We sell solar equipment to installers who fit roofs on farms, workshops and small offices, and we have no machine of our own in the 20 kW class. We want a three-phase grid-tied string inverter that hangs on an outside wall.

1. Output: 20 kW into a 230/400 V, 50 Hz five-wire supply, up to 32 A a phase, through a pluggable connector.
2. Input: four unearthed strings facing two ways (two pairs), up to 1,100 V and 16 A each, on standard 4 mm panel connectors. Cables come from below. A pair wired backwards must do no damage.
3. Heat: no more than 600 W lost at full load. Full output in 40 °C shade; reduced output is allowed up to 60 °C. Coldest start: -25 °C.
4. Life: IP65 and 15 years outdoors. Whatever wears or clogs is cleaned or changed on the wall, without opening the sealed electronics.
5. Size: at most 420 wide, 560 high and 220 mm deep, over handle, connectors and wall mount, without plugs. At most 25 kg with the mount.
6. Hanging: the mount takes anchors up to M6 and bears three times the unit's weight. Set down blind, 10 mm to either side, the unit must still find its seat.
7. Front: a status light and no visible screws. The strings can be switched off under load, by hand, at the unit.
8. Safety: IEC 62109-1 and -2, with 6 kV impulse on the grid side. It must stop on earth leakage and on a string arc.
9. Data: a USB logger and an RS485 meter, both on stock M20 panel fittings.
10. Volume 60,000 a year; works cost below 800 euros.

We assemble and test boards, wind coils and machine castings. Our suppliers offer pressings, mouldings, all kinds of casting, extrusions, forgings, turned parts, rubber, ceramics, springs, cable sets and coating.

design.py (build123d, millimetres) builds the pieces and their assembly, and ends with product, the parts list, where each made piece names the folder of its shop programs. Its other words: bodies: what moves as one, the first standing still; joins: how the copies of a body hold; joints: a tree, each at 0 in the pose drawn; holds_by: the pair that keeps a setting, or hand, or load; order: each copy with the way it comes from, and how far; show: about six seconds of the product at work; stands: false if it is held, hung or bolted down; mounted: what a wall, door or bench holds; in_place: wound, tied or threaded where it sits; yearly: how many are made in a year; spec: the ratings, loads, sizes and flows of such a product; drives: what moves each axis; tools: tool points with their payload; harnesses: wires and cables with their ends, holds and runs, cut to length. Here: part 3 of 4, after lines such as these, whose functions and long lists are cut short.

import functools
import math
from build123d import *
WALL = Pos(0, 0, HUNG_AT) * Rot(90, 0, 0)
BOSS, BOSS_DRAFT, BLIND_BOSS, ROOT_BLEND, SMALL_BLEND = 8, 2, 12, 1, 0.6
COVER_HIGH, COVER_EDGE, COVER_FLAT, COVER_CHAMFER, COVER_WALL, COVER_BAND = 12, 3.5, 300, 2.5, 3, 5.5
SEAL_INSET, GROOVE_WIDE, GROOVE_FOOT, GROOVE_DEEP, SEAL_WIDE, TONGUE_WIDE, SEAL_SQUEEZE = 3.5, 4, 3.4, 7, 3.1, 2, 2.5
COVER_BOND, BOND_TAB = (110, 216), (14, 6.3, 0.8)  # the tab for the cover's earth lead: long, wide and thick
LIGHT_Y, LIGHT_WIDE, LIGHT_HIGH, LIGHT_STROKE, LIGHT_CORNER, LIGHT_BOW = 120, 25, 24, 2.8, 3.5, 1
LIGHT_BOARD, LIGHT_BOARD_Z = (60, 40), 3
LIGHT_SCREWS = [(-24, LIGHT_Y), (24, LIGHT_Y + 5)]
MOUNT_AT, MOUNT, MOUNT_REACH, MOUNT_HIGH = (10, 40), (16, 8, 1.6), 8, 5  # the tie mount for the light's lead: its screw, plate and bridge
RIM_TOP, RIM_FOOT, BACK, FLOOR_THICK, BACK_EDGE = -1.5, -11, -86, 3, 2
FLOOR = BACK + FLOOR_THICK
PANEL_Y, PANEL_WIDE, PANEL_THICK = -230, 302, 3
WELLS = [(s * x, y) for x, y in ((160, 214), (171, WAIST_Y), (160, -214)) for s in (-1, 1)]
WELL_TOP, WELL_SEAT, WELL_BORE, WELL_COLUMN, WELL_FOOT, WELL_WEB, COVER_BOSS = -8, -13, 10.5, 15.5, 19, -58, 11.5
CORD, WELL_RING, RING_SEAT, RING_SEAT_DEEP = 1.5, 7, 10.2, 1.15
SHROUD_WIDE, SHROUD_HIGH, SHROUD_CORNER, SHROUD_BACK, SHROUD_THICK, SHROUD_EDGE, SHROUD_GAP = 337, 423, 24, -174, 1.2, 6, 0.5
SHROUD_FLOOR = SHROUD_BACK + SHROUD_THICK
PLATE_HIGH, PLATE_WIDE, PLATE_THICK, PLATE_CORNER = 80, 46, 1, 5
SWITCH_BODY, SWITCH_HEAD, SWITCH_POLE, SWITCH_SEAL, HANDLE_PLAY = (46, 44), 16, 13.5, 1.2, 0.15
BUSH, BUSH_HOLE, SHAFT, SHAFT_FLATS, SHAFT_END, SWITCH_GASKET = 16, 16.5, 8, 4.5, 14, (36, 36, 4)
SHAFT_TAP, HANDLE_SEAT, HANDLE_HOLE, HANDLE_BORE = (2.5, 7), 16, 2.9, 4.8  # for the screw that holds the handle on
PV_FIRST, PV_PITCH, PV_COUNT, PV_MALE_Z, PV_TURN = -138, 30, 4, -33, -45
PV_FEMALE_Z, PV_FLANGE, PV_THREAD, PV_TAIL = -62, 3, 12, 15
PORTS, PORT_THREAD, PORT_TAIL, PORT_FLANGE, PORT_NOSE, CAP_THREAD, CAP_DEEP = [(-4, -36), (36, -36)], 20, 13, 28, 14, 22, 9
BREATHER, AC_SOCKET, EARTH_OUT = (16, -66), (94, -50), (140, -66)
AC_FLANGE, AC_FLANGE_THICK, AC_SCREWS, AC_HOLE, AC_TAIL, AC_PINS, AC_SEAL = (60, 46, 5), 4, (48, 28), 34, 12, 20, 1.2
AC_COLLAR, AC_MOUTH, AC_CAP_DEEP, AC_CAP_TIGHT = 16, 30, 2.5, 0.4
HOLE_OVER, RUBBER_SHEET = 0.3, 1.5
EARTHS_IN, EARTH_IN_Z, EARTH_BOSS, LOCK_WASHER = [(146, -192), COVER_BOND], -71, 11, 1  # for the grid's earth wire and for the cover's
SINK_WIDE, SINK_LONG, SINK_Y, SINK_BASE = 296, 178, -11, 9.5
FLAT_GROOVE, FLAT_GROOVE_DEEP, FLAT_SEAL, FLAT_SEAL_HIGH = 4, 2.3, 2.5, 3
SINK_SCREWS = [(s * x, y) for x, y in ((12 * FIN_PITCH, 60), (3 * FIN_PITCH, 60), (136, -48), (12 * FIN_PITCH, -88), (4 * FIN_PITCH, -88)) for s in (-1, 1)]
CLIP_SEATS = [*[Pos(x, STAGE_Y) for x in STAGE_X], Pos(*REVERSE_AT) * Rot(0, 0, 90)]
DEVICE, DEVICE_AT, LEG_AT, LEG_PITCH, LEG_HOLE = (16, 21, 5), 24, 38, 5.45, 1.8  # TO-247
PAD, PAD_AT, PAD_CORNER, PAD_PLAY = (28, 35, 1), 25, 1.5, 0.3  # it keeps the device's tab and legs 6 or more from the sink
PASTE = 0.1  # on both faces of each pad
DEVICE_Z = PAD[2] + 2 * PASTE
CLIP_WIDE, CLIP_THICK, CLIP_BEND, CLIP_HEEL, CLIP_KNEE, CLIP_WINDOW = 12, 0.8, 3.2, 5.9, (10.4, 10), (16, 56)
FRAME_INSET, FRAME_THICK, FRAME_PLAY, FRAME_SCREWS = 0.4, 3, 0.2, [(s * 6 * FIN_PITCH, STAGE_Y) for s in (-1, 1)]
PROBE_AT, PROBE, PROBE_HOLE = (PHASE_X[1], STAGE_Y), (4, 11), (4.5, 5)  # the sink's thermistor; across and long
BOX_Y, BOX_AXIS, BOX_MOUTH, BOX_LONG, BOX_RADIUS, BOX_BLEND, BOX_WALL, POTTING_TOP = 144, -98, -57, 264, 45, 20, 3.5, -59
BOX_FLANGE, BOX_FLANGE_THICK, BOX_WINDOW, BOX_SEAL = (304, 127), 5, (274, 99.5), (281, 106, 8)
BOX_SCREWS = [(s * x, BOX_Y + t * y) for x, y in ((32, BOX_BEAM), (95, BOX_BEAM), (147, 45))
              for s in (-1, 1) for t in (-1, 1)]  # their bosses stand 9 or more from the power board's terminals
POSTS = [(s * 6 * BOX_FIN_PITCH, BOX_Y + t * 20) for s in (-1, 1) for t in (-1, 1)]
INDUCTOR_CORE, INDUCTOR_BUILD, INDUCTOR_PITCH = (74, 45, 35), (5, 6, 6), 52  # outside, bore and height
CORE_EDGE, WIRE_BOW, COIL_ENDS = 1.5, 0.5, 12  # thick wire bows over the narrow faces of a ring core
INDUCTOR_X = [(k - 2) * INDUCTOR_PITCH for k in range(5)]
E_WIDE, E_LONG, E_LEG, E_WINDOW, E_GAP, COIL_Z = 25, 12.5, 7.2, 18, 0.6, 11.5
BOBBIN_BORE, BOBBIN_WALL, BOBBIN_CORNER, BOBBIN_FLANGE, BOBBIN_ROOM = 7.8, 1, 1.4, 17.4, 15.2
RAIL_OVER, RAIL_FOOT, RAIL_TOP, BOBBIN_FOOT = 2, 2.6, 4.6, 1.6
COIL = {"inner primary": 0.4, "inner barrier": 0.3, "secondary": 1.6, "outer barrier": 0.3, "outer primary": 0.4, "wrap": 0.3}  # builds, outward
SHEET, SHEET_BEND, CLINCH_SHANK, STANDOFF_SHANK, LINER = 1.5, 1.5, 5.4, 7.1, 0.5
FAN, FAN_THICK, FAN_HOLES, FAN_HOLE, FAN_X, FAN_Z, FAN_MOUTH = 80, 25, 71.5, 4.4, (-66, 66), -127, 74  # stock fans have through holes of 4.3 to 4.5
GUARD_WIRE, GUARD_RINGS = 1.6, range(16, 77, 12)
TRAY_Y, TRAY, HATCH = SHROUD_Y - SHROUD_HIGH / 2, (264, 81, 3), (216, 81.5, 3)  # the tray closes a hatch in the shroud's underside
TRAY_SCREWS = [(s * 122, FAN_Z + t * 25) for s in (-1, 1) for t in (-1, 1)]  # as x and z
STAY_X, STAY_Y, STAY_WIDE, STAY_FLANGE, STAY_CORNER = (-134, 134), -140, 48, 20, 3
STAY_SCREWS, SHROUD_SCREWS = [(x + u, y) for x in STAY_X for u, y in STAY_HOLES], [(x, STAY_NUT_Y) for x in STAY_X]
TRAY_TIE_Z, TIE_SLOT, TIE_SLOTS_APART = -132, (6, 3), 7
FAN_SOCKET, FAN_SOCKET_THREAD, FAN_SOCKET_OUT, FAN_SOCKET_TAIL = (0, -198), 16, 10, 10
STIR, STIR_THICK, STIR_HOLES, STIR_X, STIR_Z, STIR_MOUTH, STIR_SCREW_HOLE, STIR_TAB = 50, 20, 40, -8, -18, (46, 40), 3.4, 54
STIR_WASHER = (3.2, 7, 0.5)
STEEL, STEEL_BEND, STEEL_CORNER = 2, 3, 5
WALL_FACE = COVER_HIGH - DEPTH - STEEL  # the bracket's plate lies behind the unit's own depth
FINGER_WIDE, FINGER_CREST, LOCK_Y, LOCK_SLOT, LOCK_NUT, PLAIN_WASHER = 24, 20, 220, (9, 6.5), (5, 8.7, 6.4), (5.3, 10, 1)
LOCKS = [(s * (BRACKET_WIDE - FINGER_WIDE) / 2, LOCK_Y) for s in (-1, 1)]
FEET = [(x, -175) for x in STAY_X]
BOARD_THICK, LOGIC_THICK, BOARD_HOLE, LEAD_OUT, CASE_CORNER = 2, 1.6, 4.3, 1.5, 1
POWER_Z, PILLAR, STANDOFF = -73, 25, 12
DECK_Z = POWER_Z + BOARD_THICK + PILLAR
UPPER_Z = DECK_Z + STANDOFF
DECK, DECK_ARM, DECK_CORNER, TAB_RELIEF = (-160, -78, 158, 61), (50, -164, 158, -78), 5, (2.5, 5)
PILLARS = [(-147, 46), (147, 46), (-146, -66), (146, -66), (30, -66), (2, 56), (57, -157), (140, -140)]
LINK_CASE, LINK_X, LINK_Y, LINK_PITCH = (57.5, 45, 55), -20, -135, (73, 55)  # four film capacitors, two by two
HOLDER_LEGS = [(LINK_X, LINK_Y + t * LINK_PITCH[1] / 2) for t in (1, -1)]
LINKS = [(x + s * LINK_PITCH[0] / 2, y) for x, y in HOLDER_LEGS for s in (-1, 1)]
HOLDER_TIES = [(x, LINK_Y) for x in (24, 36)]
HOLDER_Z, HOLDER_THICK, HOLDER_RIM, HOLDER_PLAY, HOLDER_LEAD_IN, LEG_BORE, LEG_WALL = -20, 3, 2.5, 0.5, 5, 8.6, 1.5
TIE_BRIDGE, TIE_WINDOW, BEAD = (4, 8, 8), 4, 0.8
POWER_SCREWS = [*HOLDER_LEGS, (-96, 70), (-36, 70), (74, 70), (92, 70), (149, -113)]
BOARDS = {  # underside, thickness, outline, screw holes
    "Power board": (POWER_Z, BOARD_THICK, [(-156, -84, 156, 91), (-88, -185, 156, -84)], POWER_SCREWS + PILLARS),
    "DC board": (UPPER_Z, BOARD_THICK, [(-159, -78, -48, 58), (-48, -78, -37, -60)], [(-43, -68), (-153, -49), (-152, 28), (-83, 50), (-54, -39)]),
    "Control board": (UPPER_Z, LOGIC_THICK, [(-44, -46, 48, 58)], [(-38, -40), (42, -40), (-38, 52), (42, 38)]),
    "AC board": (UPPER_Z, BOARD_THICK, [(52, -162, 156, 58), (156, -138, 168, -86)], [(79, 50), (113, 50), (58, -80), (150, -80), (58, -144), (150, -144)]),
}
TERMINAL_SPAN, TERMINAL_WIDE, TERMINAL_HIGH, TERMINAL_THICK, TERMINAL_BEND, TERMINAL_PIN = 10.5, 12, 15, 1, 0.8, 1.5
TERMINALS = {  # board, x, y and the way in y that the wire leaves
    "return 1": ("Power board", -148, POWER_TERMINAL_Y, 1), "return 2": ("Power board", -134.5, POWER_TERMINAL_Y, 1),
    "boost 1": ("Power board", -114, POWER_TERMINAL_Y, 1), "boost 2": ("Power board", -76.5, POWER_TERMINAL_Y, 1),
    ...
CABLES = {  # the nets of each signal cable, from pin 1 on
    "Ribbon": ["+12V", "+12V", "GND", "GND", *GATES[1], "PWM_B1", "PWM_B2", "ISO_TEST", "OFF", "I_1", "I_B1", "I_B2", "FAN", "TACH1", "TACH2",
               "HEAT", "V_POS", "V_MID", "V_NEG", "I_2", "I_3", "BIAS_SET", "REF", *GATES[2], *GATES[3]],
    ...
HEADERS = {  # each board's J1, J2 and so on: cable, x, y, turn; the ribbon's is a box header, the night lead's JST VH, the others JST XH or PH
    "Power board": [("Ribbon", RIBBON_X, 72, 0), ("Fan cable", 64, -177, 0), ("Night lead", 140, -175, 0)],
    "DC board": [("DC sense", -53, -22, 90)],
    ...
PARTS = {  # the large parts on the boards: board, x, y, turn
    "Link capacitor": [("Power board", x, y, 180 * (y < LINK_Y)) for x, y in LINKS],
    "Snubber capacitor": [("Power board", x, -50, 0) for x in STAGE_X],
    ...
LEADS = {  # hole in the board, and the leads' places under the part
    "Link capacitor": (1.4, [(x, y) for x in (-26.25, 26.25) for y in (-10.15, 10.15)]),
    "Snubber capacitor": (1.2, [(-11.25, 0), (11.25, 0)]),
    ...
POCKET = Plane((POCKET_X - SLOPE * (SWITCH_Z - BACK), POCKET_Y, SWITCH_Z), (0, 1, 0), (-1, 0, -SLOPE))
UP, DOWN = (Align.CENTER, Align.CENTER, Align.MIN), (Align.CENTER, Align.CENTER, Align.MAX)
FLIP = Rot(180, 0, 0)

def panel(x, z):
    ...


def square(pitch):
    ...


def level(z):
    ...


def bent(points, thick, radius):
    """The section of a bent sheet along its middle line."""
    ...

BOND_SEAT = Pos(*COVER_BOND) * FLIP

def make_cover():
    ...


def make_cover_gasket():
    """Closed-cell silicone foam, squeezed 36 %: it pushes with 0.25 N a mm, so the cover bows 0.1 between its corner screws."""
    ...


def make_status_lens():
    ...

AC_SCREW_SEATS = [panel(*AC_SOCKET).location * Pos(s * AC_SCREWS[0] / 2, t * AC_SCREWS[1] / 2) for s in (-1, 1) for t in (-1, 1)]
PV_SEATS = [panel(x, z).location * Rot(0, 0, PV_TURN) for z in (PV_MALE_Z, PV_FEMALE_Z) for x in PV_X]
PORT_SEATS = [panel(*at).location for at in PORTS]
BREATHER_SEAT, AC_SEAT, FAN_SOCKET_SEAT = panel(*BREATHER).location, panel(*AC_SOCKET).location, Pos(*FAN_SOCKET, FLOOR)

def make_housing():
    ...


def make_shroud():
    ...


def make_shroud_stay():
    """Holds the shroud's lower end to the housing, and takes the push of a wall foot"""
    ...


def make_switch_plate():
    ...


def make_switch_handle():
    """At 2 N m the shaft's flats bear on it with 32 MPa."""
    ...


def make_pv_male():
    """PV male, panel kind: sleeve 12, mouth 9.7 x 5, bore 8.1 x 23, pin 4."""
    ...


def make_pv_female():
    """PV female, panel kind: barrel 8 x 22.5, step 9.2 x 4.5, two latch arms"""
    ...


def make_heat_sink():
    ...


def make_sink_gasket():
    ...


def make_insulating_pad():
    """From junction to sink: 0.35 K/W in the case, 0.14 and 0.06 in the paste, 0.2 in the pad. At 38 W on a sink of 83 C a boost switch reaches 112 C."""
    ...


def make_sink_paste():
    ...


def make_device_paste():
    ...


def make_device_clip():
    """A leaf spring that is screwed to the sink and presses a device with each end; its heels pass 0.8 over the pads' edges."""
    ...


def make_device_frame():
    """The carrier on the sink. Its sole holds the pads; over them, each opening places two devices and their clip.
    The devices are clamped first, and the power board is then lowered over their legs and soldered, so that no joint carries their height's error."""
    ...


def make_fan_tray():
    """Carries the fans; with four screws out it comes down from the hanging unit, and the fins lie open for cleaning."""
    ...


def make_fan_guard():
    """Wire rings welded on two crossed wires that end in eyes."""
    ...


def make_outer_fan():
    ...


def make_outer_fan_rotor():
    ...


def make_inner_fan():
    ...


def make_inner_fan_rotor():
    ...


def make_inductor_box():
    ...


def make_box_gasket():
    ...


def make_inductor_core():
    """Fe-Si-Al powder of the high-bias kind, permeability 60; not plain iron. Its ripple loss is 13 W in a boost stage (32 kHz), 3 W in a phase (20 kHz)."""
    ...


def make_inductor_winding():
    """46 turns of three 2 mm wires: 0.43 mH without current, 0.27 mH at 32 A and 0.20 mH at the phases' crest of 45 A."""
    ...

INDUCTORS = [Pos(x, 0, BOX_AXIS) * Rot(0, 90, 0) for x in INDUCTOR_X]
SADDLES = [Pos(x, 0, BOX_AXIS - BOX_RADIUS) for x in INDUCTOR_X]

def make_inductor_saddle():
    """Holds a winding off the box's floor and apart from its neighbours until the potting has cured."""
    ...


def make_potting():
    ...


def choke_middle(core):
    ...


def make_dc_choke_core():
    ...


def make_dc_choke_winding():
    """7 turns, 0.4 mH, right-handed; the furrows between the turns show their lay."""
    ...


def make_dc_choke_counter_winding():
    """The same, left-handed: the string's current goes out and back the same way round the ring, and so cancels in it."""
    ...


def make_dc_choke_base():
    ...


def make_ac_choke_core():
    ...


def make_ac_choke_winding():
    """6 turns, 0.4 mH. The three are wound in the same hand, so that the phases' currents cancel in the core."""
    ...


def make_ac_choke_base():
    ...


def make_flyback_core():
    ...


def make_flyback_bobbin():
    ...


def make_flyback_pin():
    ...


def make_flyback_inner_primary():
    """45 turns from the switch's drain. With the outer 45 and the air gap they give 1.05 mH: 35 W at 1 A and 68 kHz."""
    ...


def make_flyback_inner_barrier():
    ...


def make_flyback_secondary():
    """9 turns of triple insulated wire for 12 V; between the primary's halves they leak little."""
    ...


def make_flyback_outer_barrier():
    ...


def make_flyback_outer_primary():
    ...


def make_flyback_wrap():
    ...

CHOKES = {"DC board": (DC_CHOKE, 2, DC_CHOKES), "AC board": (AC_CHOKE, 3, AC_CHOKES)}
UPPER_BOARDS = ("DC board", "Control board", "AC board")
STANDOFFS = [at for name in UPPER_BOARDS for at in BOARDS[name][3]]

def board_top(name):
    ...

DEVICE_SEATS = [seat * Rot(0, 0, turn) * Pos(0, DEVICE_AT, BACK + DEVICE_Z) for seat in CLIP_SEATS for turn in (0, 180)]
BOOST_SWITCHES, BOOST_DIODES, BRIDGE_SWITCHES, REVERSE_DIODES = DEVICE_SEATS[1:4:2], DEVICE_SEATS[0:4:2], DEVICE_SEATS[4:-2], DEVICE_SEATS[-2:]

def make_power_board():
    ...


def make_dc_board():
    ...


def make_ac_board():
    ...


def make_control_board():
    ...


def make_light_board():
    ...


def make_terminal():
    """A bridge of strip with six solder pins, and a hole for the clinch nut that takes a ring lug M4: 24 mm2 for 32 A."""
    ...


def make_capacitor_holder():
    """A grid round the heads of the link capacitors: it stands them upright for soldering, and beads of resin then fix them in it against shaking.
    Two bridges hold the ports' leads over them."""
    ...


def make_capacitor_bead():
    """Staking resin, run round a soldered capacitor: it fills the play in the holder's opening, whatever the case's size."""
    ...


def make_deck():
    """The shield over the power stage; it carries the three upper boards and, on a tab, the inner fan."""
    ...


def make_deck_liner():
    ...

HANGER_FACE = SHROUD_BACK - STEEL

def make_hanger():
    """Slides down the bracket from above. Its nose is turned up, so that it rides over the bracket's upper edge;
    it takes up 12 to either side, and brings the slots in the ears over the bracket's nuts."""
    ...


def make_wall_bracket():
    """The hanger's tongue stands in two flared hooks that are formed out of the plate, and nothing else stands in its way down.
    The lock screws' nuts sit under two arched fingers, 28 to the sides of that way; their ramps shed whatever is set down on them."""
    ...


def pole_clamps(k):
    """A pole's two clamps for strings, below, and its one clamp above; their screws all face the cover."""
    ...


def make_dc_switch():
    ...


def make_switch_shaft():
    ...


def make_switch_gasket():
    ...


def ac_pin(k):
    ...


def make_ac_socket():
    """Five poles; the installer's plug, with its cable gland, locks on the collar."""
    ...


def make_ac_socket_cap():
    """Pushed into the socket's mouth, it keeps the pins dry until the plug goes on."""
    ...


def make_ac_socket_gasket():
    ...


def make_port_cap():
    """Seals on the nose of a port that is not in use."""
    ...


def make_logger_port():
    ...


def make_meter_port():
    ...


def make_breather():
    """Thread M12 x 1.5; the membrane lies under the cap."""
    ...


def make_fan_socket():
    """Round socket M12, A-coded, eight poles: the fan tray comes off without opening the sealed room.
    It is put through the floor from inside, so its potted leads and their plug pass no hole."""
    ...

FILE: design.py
def make_tie_mount():
    """A plate with a screw hole at one end, and at the other a bridge for a cable tie."""
    long, wide, thick = MOUNT
    with BuildPart() as mount:
        with BuildSketch():
            with Locations((-MOUNT_REACH / 2, 0)):
                RectangleRounded(long, wide, 1)
            Circle(1.65, mode=Mode.SUBTRACT)
        extrude(amount=thick)
        with Locations((-MOUNT_REACH, 0, thick)):
            Box(TIE_BRIDGE[0], wide, MOUNT_HIGH - thick, align=UP)
            Box(TIE_BRIDGE[0], TIE_WINDOW, MOUNT_HIGH - 2 * thick, align=UP, mode=Mode.SUBTRACT)
    return mount.part


def to247(legs):
    """Lies on its back, with its legs bent up and cropped to points that find the board's holes."""
    reach, knee, tip = LEG_AT - DEVICE_AT, 2.7, board_top("Power board") + LEAD_OUT - BACK - DEVICE_Z
    with BuildPart() as device:
        Box(*DEVICE, align=UP)
        chamfer(device.edges().group_by(Axis.Z)[-1], 0.5)
        for k in legs:
            extrude(Plane.YZ.offset(k * LEG_PITCH) * bent([(0, knee), (reach, knee), (reach, tip)], 0.6, 0.8), amount=0.65, both=True)
        chamfer(device.edges().filter_by(Axis.Y).group_by(Axis.Z)[-1], 0.5)
    return device.part


def make_boost_transistor():
    return to247((-1, 0, 1))


def make_bridge_transistor():
    return to247((-1, 0, 1))


def make_boost_diode():
    return to247((-1, 1))


def make_reverse_diode():
    """Lies across a boost switch, and takes the current of reversed strings at 1 V, where the switch's own diode would at 3.8."""
    return to247((-1, 1))


def leads(kind, high=1):
    drill, places = LEADS[kind]
    with BuildPart() as wires, Locations(*[(*at, high) for at in places]):
        Cylinder(drill / 2 - 0.1, high + BOARD_THICK + LEAD_OUT, align=DOWN)
    return wires.part


def cased(kind, long, wide, high):
    """A part in a plain case that stands on the board."""
    with BuildPart() as part:
        with BuildSketch():
            RectangleRounded(long, wide, CASE_CORNER)
        extrude(amount=high)
        add(leads(kind))
    return part.part


def make_sink_thermistor():
    """Hangs under the power board, and dips into paste in a hole in the sink."""
    tip = BACK - PROBE_HOLE[1] - board_top("Power board")
    with BuildPart() as probe:
        with Locations((0, 0, tip)):
            Cylinder(PROBE[0] / 2, PROBE[1], align=UP)
        chamfer(probe.edges().group_by(Axis.Z)[0], 0.8)
        with Locations(*[(*at, tip + PROBE[1]) for at in LEADS["Sink thermistor"][1]]):
            Cylinder(0.35, LEAD_OUT - tip - PROBE[1], align=UP)
    return probe.part


def make_link_capacitor():
    """Two share each half's ripple of 18.5 A: 9.3 A and 0.3 W in a part made for 25 A."""
    return cased("Link capacitor", *LINK_CASE)


def disc(kind, across, thick):
    with BuildPart() as part:
        with BuildSketch(Plane.XZ), Locations((0, across / 2)):
            Circle(across / 2)
        extrude(amount=thick / 2, both=True)
        fillet(part.edges().filter_by(GeomType.CIRCLE), 0.8)
        add(leads(kind, across / 2))
    return part.part


def make_dc_varistor():
    return disc("DC varistor", 22, 11)


def make_ac_varistor():
    return disc("AC varistor", 22, 9.5)


def make_gas_arrester():
    with BuildPart() as tube:
        with Locations(Pos(0, 0, 4) * Rot(0, 90, 0)):
            Cylinder(4, 7)
            Cylinder(0.6, 11.4)
        add(leads("Gas arrester", 4))
    return tube.part


def cartridge(kind, across, long, raised):
    """A sand-filled ceramic fuse that lies over the board on the leads of its end caps."""
    axis, (drill, (_, (reach, _))) = raised + across / 2, LEADS[kind]
    with BuildPart() as fuse:
        with Locations(Pos(0, 0, axis) * Rot(0, 90, 0)):
            Cylinder(across / 2, long)
            Cylinder(across / 2, 0.55 * long, mode=Mode.SUBTRACT)
            Cylinder(across / 2 - 0.3, long)
            Cylinder(drill / 2, 2 * reach + drill)
        add(leads(kind, axis))
    return fuse.part


def make_flyback_fuse():
    return cartridge("Flyback fuse", 10.3, 38, 3)


def make_night_fuse():
    return cartridge("Night fuse", 6.3, 32, 1)


def make_snubber_capacitor():
    return cased("Snubber capacitor", 26.5, 10.5, 19)


def make_input_capacitor():
    return cased("Input capacitor", 41.5, 20, 30)


def make_filter_capacitor():
    return cased("Filter capacitor", 31.5, 17, 30)


def make_grid_relay():
    return cased("Grid relay", 30.4, 16, 23.3)


def make_current_sensor():
    return cased("Current sensor", 22, 13, 12)


def make_arc_sensor():
    return cased("Arc sensor", 18, 13, 18)


def make_residual_current_sensor():
    return cased("Residual current sensor", 44, 24, 26)


def make_test_relay():
    return cased("Test relay", 30, 10, 10.4)


def make_bias_converter():
    return cased("Bias converter", 23, 12.5, 8.5)


def make_night_supply():
    return cased("Night supply", 45.7, 25.4, 21.5)


# ---------------------------------------------------------------- standard parts
def screw(size, long, head, high, socket=0, dome=True):
    """A head with a cross recess, or with a hexagon socket of that size."""
    tip, point = 0.38 * size, 0.12 * size
    with BuildPart() as bolt:
        with BuildSketch(Plane.XZ) as half:
            Polygon((0, -long), (tip, -long), (size / 2, point - long), (size / 2, 0), (head / 2, 0), (head / 2, high), (0, high), align=None)
            fillet(half.vertices().group_by(Axis.Y)[-1].sort_by(Axis.X)[-1], high * (0.7 if dome else 0.1))
        revolve()
        with BuildSketch(level(high)):
            if socket:
                RegularPolygon(socket / 2, 6, major_radius=False)
            else:
                Rectangle(head * 0.42, size / 4)
                Rectangle(size / 4, head * 0.42)
        extrude(amount=-0.6 * high, mode=Mode.SUBTRACT)
    return bolt.part


def make_terminal_screw():
    """Its captive conical washer keeps the lug pressed as the joint warms and cools."""
    with BuildPart() as bolt:
        with Locations((0, 0, LOCK_WASHER)):
            add(screw(4, 8, 7, 2.6))
        Cone(4.5, 3.8, LOCK_WASHER, align=UP)
    return bolt.part


def nut(bore, flats, high):
    with BuildPart() as body:
        with BuildSketch():
            RegularPolygon(flats / 2, 6, major_radius=False)
            Circle(bore / 2, mode=Mode.SUBTRACT)
        extrude(amount=high)
    return body.part


def locking_nut(size, flats):
    """ISO 10511, with a nylon ring in its collar."""
    with BuildPart() as body:
        add(nut(size, flats, 0.8 * size))
        with Locations((0, 0, 0.8 * size)):
            Cone(0.475 * flats, 0.4 * flats, 0.2 * size + 1, align=UP)
        Hole(size / 2)
    return body.part


def sleeve(bore, outside, high):
    with BuildPart() as body:
        Cylinder(outside / 2, high, align=UP)
        Hole(bore / 2)
    return body.part


def lock_washer(bore, outside):
    with BuildPart() as washer:
        with BuildSketch():
            Circle(outside / 2)
            Circle(bore / 2, mode=Mode.SUBTRACT)
            with PolarLocations(outside / 2, 10):
                Rectangle(1.6, 0.8, mode=Mode.SUBTRACT)
        extrude(amount=LOCK_WASHER)
    return washer.part


def make_earth_tab():
    """Flat tab 6.3 x 0.8 with an eye M4."""
    long, wide, thick = BOND_TAB
    with BuildPart() as tab:
        with BuildSketch():
            Circle(BOSS / 2)
            Rectangle(long, wide, align=(Align.MAX, Align.CENTER))
            Circle(BOARD_HOLE / 2, mode=Mode.SUBTRACT)
        extrude(amount=thick)
    return tab.part


def o_ring(bore):
    with BuildPart() as ring:
        Torus((bore + CORD) / 2, CORD / 2)
    return ring.part


def make_clinch_nut(size=4, head=7.9, shank=CLINCH_SHANK):
    with BuildPart() as body:
        Cylinder(head / 2, 2, align=UP)
        Cylinder(shank / 2, 0.9, align=DOWN)
        Hole(size / 2)
    return body.part


def make_pillar():
    with BuildPart() as pillar:
        with BuildSketch():
            RegularPolygon(3.5, 6, major_radius=False)
        extrude(amount=PILLAR)
        Cylinder(2, 8, align=DOWN)
        with Locations((0, 0, PILLAR)):
            Hole(2, 10)
    return pillar.part


def make_foot():
    with BuildPart() as foot:
        Cone(8.4, 10, SHROUD_BACK - WALL_FACE, align=DOWN)
    return foot.part


# ---------------------------------------------------------------- assembly
def copies(piece, places):
    return [WALL * place * piece for place in places]


def from_front(places, z):
    return [Pos(x, y, z) for x, y in places]


def from_back(places, z):
    return [Pos(x, y, z) * FLIP for x, y in places]


def inside(seats):
    """The same seats on the wall's inner face."""
    return [seat * Pos(0, 0, -PANEL_THICK) * FLIP for seat in seats]


def ring_seats(seats):
    return [seat * Pos(0, 0, RING_SEAT_DEEP / 2) for seat in seats]


def fitted(kind):
    return [Pos(x, y, board_top(board)) * Rot(0, 0, turn) for board, x, y, turn in PARTS[kind]]


def choke_seats(board, lift=True, each=False):
    core, windings, places = CHOKES[board]
    return [Pos(x, y, board_top(board) + lift * choke_middle(core)) * Rot(0, 0, 360 / windings * k) for x, y in places for k in range(windings if each else 1)]


BOX_SEAT, MOUNT_SEAT = Pos(0, BOX_Y), Pos(*MOUNT_AT, LIGHT_BOARD_Z) * FLIP
FAN_SEATS = [Pos(x, TRAY_Y + FAN_THICK, FAN_Z) * Rot(90, 0, 0) for x in FAN_X]
GUARD_SEATS, TRAY_SEATS = [seat * Pos(0, 0, FAN_THICK + SHEET) for seat in FAN_SEATS], [Pos(x, TRAY_Y, z) * Rot(90, 0, 0) for x, z in TRAY_SCREWS]
STIR_SEAT = Pos(STIR_X, DECK[1] + SHEET + STIR_THICK, STIR_Z) * Rot(90, 0, 0)  # it blows up the middle; the air comes down by the walls, chokes and relays
FLYBACK_SEAT, = fitted("Flyback bobbin")
LIGHT_BOARD_BACK = LIGHT_BOARD_Z - LOGIC_THICK

if __name__ == "__main__":
    m4x8, m4x12, ring_12, nut_12 = screw(4, 8, 8, 3.1), screw(4, 12, 8, 3.1), o_ring(PV_THREAD), nut(PV_THREAD, 16, 5)
    clinch_nut = make_clinch_nut()
    assembly = Compound(children=[
        WALL * make_housing(),  # Housing-1
        WALL * make_cover(),  # Cover-1
        WALL * Pos(0, 0, RIM_TOP - GROOVE_DEEP) * make_cover_gasket(),  # Cover gasket-1
        *copies(o_ring(WELL_RING), from_front(WELLS, WELL_TOP - RING_SEAT_DEEP / 2)),  # Cover screw seal
        *copies(screw(5, 16, 8.5, 5, 4, dome=False), from_back(WELLS, WELL_SEAT)),  # Cover screw
        WALL * Pos(0, LIGHT_Y, COVER_HIGH - COVER_WALL) * make_status_lens(),  # Status lens-1
        WALL * Pos(0, LIGHT_Y, LIGHT_BOARD_BACK) * make_light_board(),  # Light board-1
        *copies(screw(3, 6, 5.6, 2.4), from_back(LIGHT_SCREWS, LIGHT_BOARD_BACK)),  # Light board screw
        WALL * MOUNT_SEAT * make_tie_mount(),  # Tie mount-1
        WALL * MOUNT_SEAT * Pos(0, 0, MOUNT[2]) * screw(3, 6, 5.6, 2.4),  # Tie mount screw-1
        WALL * BOND_SEAT * lock_washer(4.3, 8),  # Earth tab lock washer-1
        WALL * BOND_SEAT * Pos(0, 0, LOCK_WASHER) * make_earth_tab(),  # Earth tab-1
        WALL * BOND_SEAT * Pos(0, 0, LOCK_WASHER + BOND_TAB[2]) * m4x8,  # Earth tab screw-1
        *copies(make_shroud_stay(), [Pos(x, 0) for x in STAY_X]),  # Shroud stay
        *copies(clinch_nut, from_front(SHROUD_SCREWS, SHROUD_FLOOR + SHEET)),  # Stay nut
        *copies(m4x8, from_back(STAY_SCREWS, BACK - SHEET)),  # Stay screw
        WALL * make_shroud(),  # Shroud-1
        *copies(m4x8, from_back(SHROUD_SCREWS, SHROUD_BACK)),  # Shroud screw
        *copies(make_foot(), from_front(FEET, SHROUD_BACK)),  # Wall foot
        WALL * make_hanger(),  # Hanger-1
        *copies(m4x12, from_back(POSTS, SHROUD_BACK - STEEL)),  # Hanger screw

        WALL * make_wall_bracket(),  # Wall bracket-1
        *copies(make_clinch_nut(*LOCK_NUT), from_back(LOCKS, HANGER_FACE - STEEL)),  # Bracket nut
        *copies(sleeve(*PLAIN_WASHER), from_front(LOCKS, SHROUD_BACK)),  # Lock screw washer
        *copies(screw(5, 8, 8.5, 5, 4, dome=False), from_front(LOCKS, SHROUD_BACK + PLAIN_WASHER[2])),  # Lock screw
        WALL * POCKET.location * make_dc_switch(),  # DC switch-1
        WALL * POCKET.location * make_switch_shaft(),  # DC switch shaft-1
        WALL * POCKET.location * Pos(0, 0, -PANEL_THICK - (SWITCH_SEAL + RUBBER_SHEET) / 2) * make_switch_gasket(),  # Switch gasket-1
        WALL * POCKET.location * make_switch_plate(),  # Switch plate-1
        WALL * POCKET.location * Pos(0, 0, PLATE_THICK) * nut(BUSH, 20, 3.5),  # Switch nut-1
        WALL * POCKET.location * make_switch_handle(),  # Switch handle-1
        WALL * POCKET.location * Pos(0, 0, HANDLE_SEAT) * screw(2.5, 8, 4.5, 2.5, 2, dome=False),  # Handle screw-1
        *copies(make_pv_male(), PV_SEATS[:PV_COUNT]),  # PV socket male
        *copies(make_pv_female(), PV_SEATS[PV_COUNT:]),  # PV socket female
        WALL * BREATHER_SEAT * make_breather(),  # Breather-1
        WALL * FAN_SOCKET_SEAT * make_fan_socket(),  # Fan socket-1
        *copies(o_ring(FAN_SOCKET_THREAD), ring_seats([FAN_SOCKET_SEAT])),  # Fan socket seal
        *copies(nut(FAN_SOCKET_THREAD, 19, 3), from_back([FAN_SOCKET], BACK)),  # Fan socket nut
        *copies(ring_12, ring_seats(PV_SEATS + [BREATHER_SEAT])),  # Socket seal
        *copies(nut_12, inside(PV_SEATS)),  # Back nut
        WALL * PORT_SEATS[0] * make_logger_port(),  # Logger port-1
        WALL * PORT_SEATS[1] * make_meter_port(),  # Meter port-1
        *copies(o_ring(PORT_THREAD), ring_seats(PORT_SEATS)),  # Port seal
        *copies(nut(PORT_THREAD, 26, 6), inside(PORT_SEATS)),  # Port nut
        *copies(make_port_cap(), [seat * Pos(0, 0, PORT_NOSE) for seat in PORT_SEATS]),  # Port cap
        WALL * AC_SEAT * Pos(0, 0, AC_SEAL) * make_ac_socket(),  # AC socket-1
        WALL * AC_SEAT * Pos(0, 0, (AC_SEAL - RUBBER_SHEET) / 2) * make_ac_socket_gasket(),  # AC socket gasket-1
        *copies(m4x12, [seat * Pos(0, 0, AC_SEAL + AC_FLANGE_THICK) for seat in AC_SCREW_SEATS]),  # AC socket screw
        WALL * AC_SEAT * Pos(0, 0, AC_SEAL + AC_COLLAR) * make_ac_socket_cap(),  # AC socket cap-1
        WALL * panel(*EARTH_OUT).location * lock_washer(5.3, 10),  # Outer earth lock washer-1
        WALL * panel(*EARTH_OUT).location * Pos(0, 0, LOCK_WASHER) * screw(5, 8, 9.5, 3.7),  # Outer earth screw-1
        *copies(lock_washer(5.3, 10), from_front(EARTHS_IN, EARTH_IN_Z)),  # Inner earth lock washer
        *copies(screw(5, 10, 9.5, 3.7), from_front(EARTHS_IN, EARTH_IN_Z + LOCK_WASHER)),  # Inner earth screw
        WALL * Pos(0, SINK_Y, BACK) * make_heat_sink(),  # Heat sink-1
        WALL * Pos(0, SINK_Y, BACK - FLAT_GROOVE_DEEP) * make_sink_gasket(),  # Sink gasket-1
        *copies(m4x8, from_front(SINK_SCREWS, FLOOR)),  # Sink screw
        WALL * make_fan_tray(),  # Fan tray-1
        *copies(clinch_nut, [seat * Pos(0, 0, -SHROUD_THICK) * FLIP for seat in TRAY_SEATS]),  # Tray nut
        *copies(m4x8, [seat * Pos(0, 0, SHEET) for seat in TRAY_SEATS]),  # Tray screw
        *copies(make_outer_fan(), FAN_SEATS),  # Outer fan
        *copies(make_outer_fan_rotor(), FAN_SEATS),  # Outer fan rotor
        *copies(make_fan_guard(), GUARD_SEATS),  # Fan guard
        *copies(screw(4, 35, 8, 3.1), [seat * at for seat in GUARD_SEATS for at in from_front(square(FAN_HOLES), GUARD_WIRE)]),  # Outer fan screw
        *copies(locking_nut(4, 7), [seat * at for seat in FAN_SEATS for at in from_back(square(FAN_HOLES), 0)]),  # Outer fan nut
        WALL * BOX_SEAT * make_inductor_box(),  # Inductor box-1
        WALL * BOX_SEAT * Pos(0, 0, BACK - FLAT_GROOVE_DEEP) * make_box_gasket(),  # Box gasket-1
        *copies(m4x12, from_back(BOX_SCREWS, BACK - BOX_FLANGE_THICK)),  # Box screw
        *copies(make_inductor_core(), [BOX_SEAT * at for at in INDUCTORS]),  # Inductor core
        *copies(make_inductor_winding(), [BOX_SEAT * at for at in INDUCTORS]),  # Inductor winding
        *copies(make_inductor_saddle(), [BOX_SEAT * at for at in SADDLES]),  # Inductor saddle
        WALL * BOX_SEAT * make_potting(),  # Potting-1
        WALL * Pos(0, 0, BACK) * make_device_frame(),  # Device frame-1
        *copies(m4x8, from_front(FRAME_SCREWS, BACK + FRAME_THICK)),  # Frame screw
        *copies(make_sink_paste(), [seat * Pos(0, PAD_AT - DEVICE_AT, -DEVICE_Z) for seat in DEVICE_SEATS]),  # Sink paste
        *copies(make_insulating_pad(), [seat * Pos(0, PAD_AT - DEVICE_AT, PASTE - DEVICE_Z) for seat in DEVICE_SEATS]),  # Thermal pad
        *copies(make_device_paste(), [seat * Pos(0, 0, -PASTE) for seat in DEVICE_SEATS]),  # Device paste
        *copies(make_boost_transistor(), BOOST_SWITCHES),  # Boost transistor
        *copies(make_boost_diode(), BOOST_DIODES),  # Boost diode
        *copies(make_bridge_transistor(), BRIDGE_SWITCHES),  # Bridge transistor
        *copies(make_reverse_diode(), REVERSE_DIODES),  # Reverse diode
        WALL * Pos(*PROBE_AT, board_top("Power board")) * make_sink_thermistor(),  # Sink thermistor-1
        *copies(make_device_clip(), [seat * Pos(0, 0, BACK) for seat in CLIP_SEATS]),  # Device clip
        *copies(screw(4, 6, 7, 4, 3, dome=False), [seat * Pos(0, 0, BACK + CLIP_THICK) for seat in CLIP_SEATS]),  # Clip screw
        WALL * Pos(0, 0, POWER_Z) * make_power_board(),  # Power board-1
        *copies(m4x8, from_front(POWER_SCREWS[len(HOLDER_LEGS):], board_top("Power board"))),  # Power board screw
        WALL * make_capacitor_holder(),  # Capacitor holder-1
        *copies(make_capacitor_bead(), from_front(LINKS, HOLDER_Z)),  # Capacitor bead
        *copies(screw(4, 10, 8, 3.1), from_front(HOLDER_LEGS, board_top("Power board") + LEG_WALL)),  # Holder screw
        *copies(make_pillar(), from_front(PILLARS, board_top("Power board"))),  # Pillar
        WALL * Pos(0, 0, DECK_Z) * make_deck(),  # Deck-1
        WALL * Pos(0, 0, DECK_Z + SHEET) * make_deck_liner(),  # Deck liner-1
        *copies(sleeve(4, STANDOFF_SHANK, STANDOFF), from_front(STANDOFFS, DECK_Z)),  # Standoff
        *copies(m4x8, from_front(PILLARS, DECK_Z + SHEET)),  # Deck screw
        WALL * STIR_SEAT * make_inner_fan(),  # Inner fan-1
        WALL * STIR_SEAT * make_inner_fan_rotor(),  # Inner fan rotor-1
        *copies(screw(3, 30, 5.6, 2.4), [STIR_SEAT * at for at in from_front(square(STIR_HOLES), STIR_THICK + SHEET)]),  # Inner fan screw
        *copies(sleeve(*STIR_WASHER), [STIR_SEAT * at for at in from_back(square(STIR_HOLES), 0)]),  # Inner fan washer
        *copies(locking_nut(3, 5.5), [STIR_SEAT * at for at in from_back(square(STIR_HOLES), -STIR_WASHER[2])]),  # Inner fan nut
        WALL * Pos(0, 0, UPPER_Z) * make_dc_board(),  # DC board-1
        WALL * Pos(0, 0, UPPER_Z) * make_control_board(),  # Control board-1
        WALL * Pos(0, 0, UPPER_Z) * make_ac_board(),  # AC board-1
        *copies(m4x8, [at for name in UPPER_BOARDS for at in from_front(BOARDS[name][3], board_top(name))]),  # Board screw
        *copies(make_dc_choke_base(), choke_seats("DC board", lift=False)),  # DC choke base
        *copies(make_dc_choke_core(), choke_seats("DC board")),  # DC choke core
        *copies(make_dc_choke_winding(), choke_seats("DC board", each=True)[::2]),  # DC choke winding
        *copies(make_dc_choke_counter_winding(), choke_seats("DC board", each=True)[1::2]),  # DC choke counter winding
        *copies(make_ac_choke_base(), choke_seats("AC board", lift=False)),  # AC choke base
        *copies(make_ac_choke_core(), choke_seats("AC board")),  # AC choke core
        *copies(make_ac_choke_winding(), choke_seats("AC board", each=True)),  # AC choke winding
        *copies(make_link_capacitor(), fitted("Link capacitor")),  # Link capacitor
        *copies(make_snubber_capacitor(), fitted("Snubber capacitor")),  # Snubber capacitor
        *copies(make_input_capacitor(), fitted("Input capacitor")),  # Input capacitor
        *copies(make_filter_capacitor(), fitted("Filter capacitor")),  # Filter capacitor
        *copies(make_current_sensor(), fitted("Current sensor")),  # Current sensor
        *copies(make_arc_sensor(), fitted("Arc sensor")),  # Arc sensor
        *copies(make_residual_current_sensor(), fitted("Residual current sensor")),  # Residual current sensor
        WALL * FLYBACK_SEAT * make_flyback_bobbin(),  # Flyback bobbin-1
        *copies(make_flyback_pin(), [FLYBACK_SEAT * at for at in from_front(LEADS["Flyback bobbin"][1], RAIL_TOP)]),  # Flyback pin
        WALL * FLYBACK_SEAT * make_flyback_inner_primary(),  # Flyback inner primary-1
        WALL * FLYBACK_SEAT * make_flyback_inner_barrier(),  # Flyback inner barrier-1
        WALL * FLYBACK_SEAT * make_flyback_secondary(),  # Flyback secondary-1
        WALL * FLYBACK_SEAT * make_flyback_outer_barrier(),  # Flyback outer barrier-1
        WALL * FLYBACK_SEAT * make_flyback_outer_primary(),  # Flyback outer primary-1
        WALL * FLYBACK_SEAT * make_flyback_wrap(),  # Flyback wrap-1
        *copies(make_flyback_core(), [FLYBACK_SEAT * Pos(s * E_LONG, 0, COIL_Z - (BOBBIN_BORE - E_LEG) / 2) * Rot(0, -90 * s, 0) for s in (-1, 1)]),  # Flyback core
        *copies(make_flyback_fuse(), fitted("Flyback fuse")),  # Flyback fuse
        *copies(make_night_fuse(), fitted("Night fuse")),  # Night fuse
        *copies(make_test_relay(), fitted("Test relay")),  # Test relay
        *copies(make_bias_converter(), fitted("Bias converter")),  # Bias converter
        *copies(make_night_supply(), fitted("Night supply")),  # Night supply
        *copies(make_dc_varistor(), fitted("DC varistor")),  # DC varistor
        *copies(make_ac_varistor(), fitted("AC varistor")),  # AC varistor
        *copies(make_gas_arrester(), fitted("Gas arrester")),  # Gas arrester
        *copies(make_grid_relay(), fitted("Grid relay")),  # Grid relay
        *copies(make_terminal(), fitted("Terminal")),  # Terminal
        *copies(clinch_nut, [at * Pos(0, 0, TERMINAL_HIGH - TERMINAL_THICK) * FLIP for at in fitted("Terminal")]),  # Terminal nut
        *copies(make_terminal_screw(), [at * Pos(0, 0, TERMINAL_HIGH) for at in fitted("Terminal")]),  # Terminal screw
    ])


# ---------------------------------------------------------------- product
def point(*at):
    """A point of the lying unit, as it hangs."""
    return [round(v, 3) for v in (WALL * Pos(*at)).position]


def way(*along):
    x, y, z = Vector(*along).normalized()
    return [round(x, 6), round(-z, 6), round(y, 6)]


def names(piece, count, first=1):
    return [f"{piece}-{k}" for k in range(first, first + count)]


def made(name, material, finish, **more):
    return {name: {"folder": name.lower().replace(" ", "_"), "material": material, "finish": finish, **more}}


def bought(what, material, finish, grams, *threads):
    return {"bought": what, "material": material, "finish": finish, "grams": grams, **({"threads": list(threads)} if threads else {})}


def thread(male, size, pitch, z0, z1):
    return {"male": male, "d": size, "pitch": pitch, "from": [0, 0, z0], "to": [0, 0, z1]}


def stainless(what, *pieces):
    return {name: {"bought": what, "material": "stainless steel 304", "finish": "stainless steel"} for name in pieces}


def put(what, side=None, travel=None):
    return {"put": [what] if isinstance(what, str) else what, **({"from": side, "travel": travel} if side else {})}


def group(name, *steps):
    return {"group": name, "steps": list(steps)}


def soldered(board, kinds):
    return [f"{kind}-{k}" for kind in kinds for k, place in enumerate(PARTS[kind], 1) if place[0] == board]


def nut_of(terminal):
    return terminal.replace("Terminal", "Terminal nut")


def filled(board, *more):
    """The steps that build a board aside: its terminals get their nuts, and go on with the bought parts."""
    terminals = soldered(board, ["Terminal"])
    return [*[group(f"nutted {terminal}", put(terminal), put(nut_of(terminal), REAR, 25)) for terminal in terminals],
            group(board, put(f"{board}-1"), put(soldered(board, BOUGHT_PARTS), FRONT, 10), *[put(f"@nutted {terminal}", FRONT, 10) for terminal in terminals], *more)]


FRONT, REAR, TOP, BOTTOM, LEFT, RIGHT = way(0, 0, 1), way(0, 0, -1), way(0, 1, 0), way(0, -1, 0), way(-1, 0, 0), way(1, 0, 0)
PANEL_OUT, PANEL_IN, POCKET_OUT, POCKET_IN = way(panel(0, 0).z_dir), way(-panel(0, 0).z_dir), way(POCKET.z_dir), way(-POCKET.z_dir)
GREY, WHITE, BLACK = "#66737c paint", "#ececec paint", "black plastic"
SWITCH_UNIT = "rotary DC switch disconnector 4-pole 1100 V 40 A, snap action with detents and shaft seal"
OUTER_FAN_UNIT = "fan 80x80x25 12 V 6 W IP68, ribbed frame, brushless motor with tachometer"
INNER_FAN_UNIT = "fan 50x50x20 12 V 2 W for air to 85 C, ribbed frame, brushless motor with tachometer"
PORT_THREADS = thread(True, PORT_THREAD, 1.5, 0, -PORT_TAIL), thread(True, CAP_THREAD, 1.5, PORT_NOSE, PV_FLANGE)
DEVICES = names("Boost transistor", 2) + names("Boost diode", 2) + names("Bridge transistor", 12) + names("Reverse diode", 2)
BOUGHT_PARTS = [kind for kind in PARTS if kind not in ("Terminal", "Flyback bobbin")]
COIL_PINS, COIL_LAYERS = names("Flyback pin", len(LEADS["Flyback bobbin"][1])), [f"Flyback {name}-1" for name in COIL]
BEADS = names("Capacitor bead", len(PARTS["Link capacitor"]))
PV_SOCKETS = names("PV socket male", PV_COUNT) + names("PV socket female", PV_COUNT)
SEALED = list(zip(PV_SOCKETS + ["Breather-1", "Logger port-1", "Meter port-1"], names("Socket seal", 2 * PV_COUNT + 1) + names("Port seal", 2)))
CHOKE_SETS = [*[("DC board-1", f"DC choke base-{k}", f"DC choke core-{k}", [f"DC choke winding-{k}", f"DC choke counter winding-{k}"]) for k in (1, 2)],
              ("AC board-1", "AC choke base-1", "AC choke core-1", names("AC choke winding", 3))]


def end(on, by, at, out, **more):
    return {"on": on, "by": by, "at": point(at), "out": way(out), **more}


def lug(name, turn=0, **more):
    board, x, y, leaves = TERMINALS[name]
    return end(f"Terminal-{list(TERMINALS).index(name) + 1}", "ring M4", (x, y, board_top(board) + TERMINAL_HIGH), Vector(0, leaves, 0).rotate(Axis.Z, turn), row=FRONT, **more)


def earth_lug(k, **more):
    """It lies on a toothed washer, and that on the bare, spot-faced top of a boss."""
    return end("Housing-1", "ring M5", (*EARTHS_IN[k], EARTH_IN_Z + LOCK_WASHER), (-1, 0, 0), row=FRONT, **more)


def plug(board, cable, **more):
    return {"board": f"{board}-1", "ref": f"J{[header[0] for header in HEADERS[board]].index(cable) + 1}", **more}


def clamp(k, which):
    at = pole_clamps(k)[which]
    return end("DC switch-1", "ferrule", POCKET.from_local_coords(at), (0, at[0], 0))


def tail(on, by, seat, long, at=(0, 0), **more):
    return end(on, by, (seat * Pos(*at, -long)).position, -panel(0, 0).z_dir, **more)


def coil_end(k, side):
    """The start or the finish of an inductor's winding, where its crown stands out of the potting."""
    radius, beside = INDUCTOR_CORE[0] / 2 + INDUCTOR_BUILD[0], 6
    return end(f"Inductor winding-{k + 1}", "lead", (INDUCTOR_X[k] + COIL_ENDS * side, BOX_Y + beside * side, BOX_AXIS + math.sqrt(radius ** 2 - beside ** 2)), (0, 0, 1))


def ac_tail(k):
    return tail("AC socket-1", "ferrule", AC_SEAT * Pos(0, 0, AC_SEAL), AC_TAIL, ac_pin(k))


def lead(name, net, a, b, size, amps, via=(), after="Board screw-1"):
    return {"name": name, "after": after, "ends": {"a": a, "b": b}, "runs": [["a", CUT[name], *[point(at) for at in via], "b"]],
            "wires": [[net, "a.1", "b.1", size, amps]]}


def loom(name, a, b):
    return {"name": name, "after": "Board screw-1", "ends": {"a": a, "b": b}, "runs": [{"via": ["a", CUT[name], "b"], "cover": "sleeve"}],
            "wires": [[net, f"a.{k}", f"b.{k}", f"AWG24 {COLOURS.get(net, 'white')}", 0.7 if net in COLOURS else 0.05] for k, net in enumerate(CABLES[name], 1)]}


COLOURS = {"+12V": "red", "+12V_STIR": "red", "+5V": "orange", "GND": "black"}
FAN_WIRES = (("AWG24 red", 0.5), ("AWG24 black", 0.5), ("AWG24 yellow", 0.01))
PHASES = ("brown", "black", "grey")
LUG_TURNS = (10, 0, -10, -25)  # degrees: the DC board's lugs point at their poles of the switch
CUT = {  # free length of each run
    "String 1+": 53, "String 2+": 65, "String 3+": 67, "String 4+": 95, "String 1-": 66, "String 2-": 64, "String 3-": 70, "String 4-": 85,
    "Switched PV1+": 34, "Switched PV1-": 33, "Switched PV2+": 34, "Switched PV2-": 37, "Return 1": 80, "Return 2": 80,
    "Boost 1 start": 115, "Boost 1 finish": 75, "Boost 2 start": 120, "Boost 2 finish": 75,
    "Phase 1 start": 75, "Phase 1 finish": 135, "Phase 2 start": 75, "Phase 2 finish": 125, "Phase 3 start": 80, "Phase 3 finish": 120,
    "Grid L1": 74, "Grid L2": 65, "Grid L3": 64, "Grid N": 73, "Earth": 60, "Cover earth": 150, "Star point": 75,
    "Ribbon": 65, "DC sense": 55, "AC sense": 65, "Inner fan lead": 50, "Light lead": 85, "Light tail": 82, "Night lead": 105,
    "Logger lead": 108, "Logger tail": 108, "Meter lead": 106, "Meter tail": 100, "Fan cable": 95, "Fans to fork": 150, "Fan 1": 65, "Fan 2": 65,
}

# Supplies and loads
#   Four strings, to 1100 V and 16 A each: PV sockets, 4 mm2, DC switch, 6 mm2 (32 A a tracker), DC board.
#   Boost stages, 32 A each: DC board, inductors 1 and 2, power board; two 6 mm2 returns. Reversed strings drive their 40 A at most the same way back, through the reverse diodes.
#   Bridge, 3 x 31.9 A: power board, inductors 3 to 5, AC board with its six relays, 6 mm2, AC socket, grid 230/400 V.
#   Star point of the filter capacitors, 2.5 mm2, back to the link's midpoint: it keeps the switching ripple off the strings.
#   Earth: the AC socket's pin, 6 mm2, to its own screw in the housing; a second screw outside; 6 mm2 from a third to a tab on the cover.
#   The signal side lies at earth.
#   12 V 2.5 A from the flyback, on the DC link behind a 2 A fuse: outer fans (0.5 A each) by the fan cable and its socket in the floor; control board by the ribbon,
#   which also carries the 14 gate signals, their release, the five currents and their zero, the link's voltages, the sink's temperature, insulation test and bias.
#   Night supply, 12 V 0.85 A from L3 and N, by a 1 A fuse on the AC board and the night lead: it keeps the control board awake in the dark,
#   and feeds the bias that lifts the strings 500 V above earth, which undoes the panels' potential-induced degradation.
#   From the control board: relay coils (0.7 A to pull in, 0.2 A to hold), voltages on both sides of the relays and residual current (AC sense); string voltages and
#   arc coils (DC sense); the inner fan (0.17 A, switched by the air's temperature); the status light; logger and meter ports (isolated 5 V, RS485, remote stop and alarm).
HARNESSES = [
    *[lead(f"String {k + 1}{sign}", f"PV{k // 2 + 1}{sign}", tail(PV_SOCKETS[row * PV_COUNT + k], "lead", PV_SEATS[row * PV_COUNT + k], PV_TAIL),
           clamp(k // 2 * 2 + row, k % 2), f"4 mm2 silicone 1500 V {colour}", 16, after="@switch")
      for row, sign, colour in ((0, "+", "red"), (1, "-", "black")) for k in range(PV_COUNT)],
    *[lead(f"Switched {net}", net, clamp(k, 2), lug(f"{net} in", LUG_TURNS[k]), f"6 mm2 silicone 1500 V {('red', 'black')[k % 2]}", 32)
      for k, net in enumerate(("PV1+", "PV1-", "PV2+", "PV2-"))],
    *[harness for k in (1, 2) for harness in (
        lead(f"Return {k}", "DC-", lug(f"PV{k}- out"), lug(f"return {k}"), "6 mm2 silicone 1500 V black", 32),
        lead(f"Boost {k} start", f"PV{k}+", coil_end(k - 1, 1), lug(f"PV{k}+ out"), "6 mm2 silicone 1500 V red", 32),
        lead(f"Boost {k} finish", f"SW{k}", coil_end(k - 1, -1), lug(f"boost {k}"), "6 mm2 silicone 1500 V white", 32))],
    *[harness for k, colour in enumerate(PHASES, 1) for harness in (
        lead(f"Phase {k} start", f"BR{k}", coil_end(k + 1, -1), lug(f"bridge {k}"), "6 mm2 silicone 1500 V white", 31.9),
        lead(f"Phase {k} finish", f"F{k}", coil_end(k + 1, 1), lug(f"filter {k}"), f"6 mm2 silicone 1500 V {colour}", 31.9))],
    # The AC socket's five wires are clamped on the bench, and go through its hole lugs first
    *[lead(f"Grid {net}", net, lug(net, after="Board screw-1"), ac_tail(pin), f"6 mm2 silicone 600 V {colour}", 31.9, after="AC socket gasket-1")
      for net, pin, colour in zip(("L1", "L2", "L3", "N"), (3, 2, 1, 0), (*PHASES, "blue"))],
    lead("Earth", "PE", ac_tail(4), earth_lug(0, after="Inner earth lock washer-1"), "6 mm2 green-yellow", 0, after="AC socket gasket-1"),
    lead("Cover earth", "PE", earth_lug(1), end("Earth tab-1", "spade 6.3", (BOND_SEAT * Pos(-BOND_TAB[0], 0, LOCK_WASHER + BOND_TAB[2] / 2)).position, (-1, 0, 0)),
         "6 mm2 flex green-yellow", 0, after="Inner earth lock washer-2"),
    lead("Star point", "MID", lug("star"), lug("midpoint"), "2.5 mm2 silicone 1500 V blue", 5.5),
    {"name": "Ribbon", "after": "Board screw-1", "runs": [["a", CUT["Ribbon"], "b"]],
     "ends": {key: plug(board, "Ribbon", exit=TOP) for key, board in (("a", "Power board"), ("b", "Control board"))},
     "cables": [{"kind": f"ribbon {len(CABLES['Ribbon'])}-way", "from": "a", "to": "b", "amps": 0.7}]},
    *[loom(f"{side} sense", plug("Control board", f"{side} sense"), plug(f"{side} board", f"{side} sense")) for side in ("DC", "AC")],
    loom("Inner fan lead", plug("Control board", "Inner fan lead"),
         end("Inner fan-1", "lead", (STIR_SEAT * Pos(-STIR / 2, 10, 3)).position, (-1, 0, 0), row=FRONT, pitch=1.5)),
    # Tied under the cover in a silicone sleeve: it is too short on either side of the tie to reach a terminal
    {"name": "Light lead", "after": "Tie mount screw-1", "ends": {"a": plug("Control board", "Light lead", after="@cover"), "b": plug("Light board", "Light lead")},
     "holds": {"tie": {"tie": "Tie mount-1", "at": point((MOUNT_SEAT * Pos(-MOUNT_REACH, 0, MOUNT_HIGH + 2.5)).position), "along": TOP}},
     "runs": [{"via": ["a", CUT["Light lead"], point(-22, 10, -9), point(-3, 8, -9), "tie", CUT["Light tail"], "b"], "cover": "sleeve"}],
     "wires": [[net, f"a.{k}", f"b.{k}", f"AWG24 silicone 1500 V {colour}", 0.1] for k, (net, colour) in enumerate(zip(CABLES["Light lead"], ("orange", "blue", "red")), 1)]},
    {"name": "Night lead", "after": "Board screw-1", "ends": {"a": plug("AC board", "Night lead"), "b": plug("Power board", "Night lead")},
     "runs": [{"via": ["a", CUT["Night lead"], "b"], "cover": "sleeve"}],
     "wires": [[net, f"a.{k}", f"b.{k}", f"0.5 mm2 silicone 600 V {colour}", 0.2] for k, (net, colour) in enumerate(zip(CABLES["Night lead"], ("brown", "blue")), 1)]},
    # The two ports and the fan socket come with their leads and plugs on, and are only plugged in
    *[{"name": f"{name} lead", "after": "Board screw-1",
       "ends": {"ctl": plug("Control board", f"{name} lead"), "port": tail(f"{name} port-1", "lead", seat, PORT_TAIL, row=RIGHT, pitch=1.6)},
       "holds": {"tie": {"tie": "Capacitor holder-1", "at": point(*at, HOLDER_Z + TIE_BRIDGE[2] + 2.5), "along": BOTTOM}},
       "runs": [{"via": ["ctl", CUT[f"{name} lead"], *[point(at[0], y, -9) for y in (-54, -80)], "tie", CUT[f"{name} tail"], "port"], "cover": "sleeve"}],
       "wires": [[net, f"ctl.{k}", f"port.{k}", f"AWG24 {colour}", 0.3]
                 for k, (net, colour) in enumerate(zip(CABLES[f"{name} lead"], ("red", "white", "green", "black", "violet", "orange")), 1)]}
      for name, seat, at in zip(("Logger", "Meter"), PORT_SEATS, HOLDER_TIES)],

    {"name": "Fan cable", "after": "Power board screw-1",
     "ends": {"ctl": plug("Power board", "Fan cable"),
              "socket": end("Fan socket-1", "lead", (*FAN_SOCKET, FLOOR + FAN_SOCKET_TAIL), (0, 0, 1), row=RIGHT, pitch=1.6)},
     "runs": [{"via": ["ctl", CUT["Fan cable"], "socket"], "cover": "sleeve"}],
     "wires": [[net, f"ctl.{k + 1}", f"socket.{k + 1}", *FAN_WIRES[k % 3]] for k, net in enumerate(CABLES["Fan cable"])]},
    {"name": "Fan leads", "after": "Hanger screw-1",  # plugged in through the hatch, while the tray hangs below it on their slack
     "ends": {"plug": end("Fan socket-1", "M12 8", (*FAN_SOCKET, BACK - FAN_SOCKET_OUT), (0, 0, -1), row=RIGHT),
              **{f"fan{k}": end(f"Outer fan-{k}", "lead", (x - math.copysign(FAN / 2, x), TRAY_Y + FAN_THICK - 3, FAN_Z + 25), (-x, 0, 0), row=FRONT, pitch=1.5)
                 for k, x in enumerate(FAN_X, 1)}},
     "holds": {"fork": {"tie": "Fan tray-1", "at": point(0, TRAY_Y + 3, TRAY_TIE_Z), "along": FRONT}},
     "runs": [{"via": ["plug", CUT["Fans to fork"], point(12, -160, -158), point(-12, -160, -163), "fork"], "cover": "sleeve"},
              *[{"via": ["fork", CUT[f"Fan {k}"], f"fan{k}"], "cover": "sleeve"} for k in (1, 2)]],
     "wires": [[net, f"plug.{k + 1}", f"fan{k // 3 + 1}.{k % 3 + 1}", *FAN_WIRES[k % 3]] for k, net in enumerate(CABLES["Fan cable"])]},
]

product = {
    "name": "three-phase grid-tied string inverter 20 kW",
    "yearly": 60000,
    "pieces": {
        **made("Housing", "aluminium A380", GREY),
        **made("Cover", "aluminium A380", WHITE),
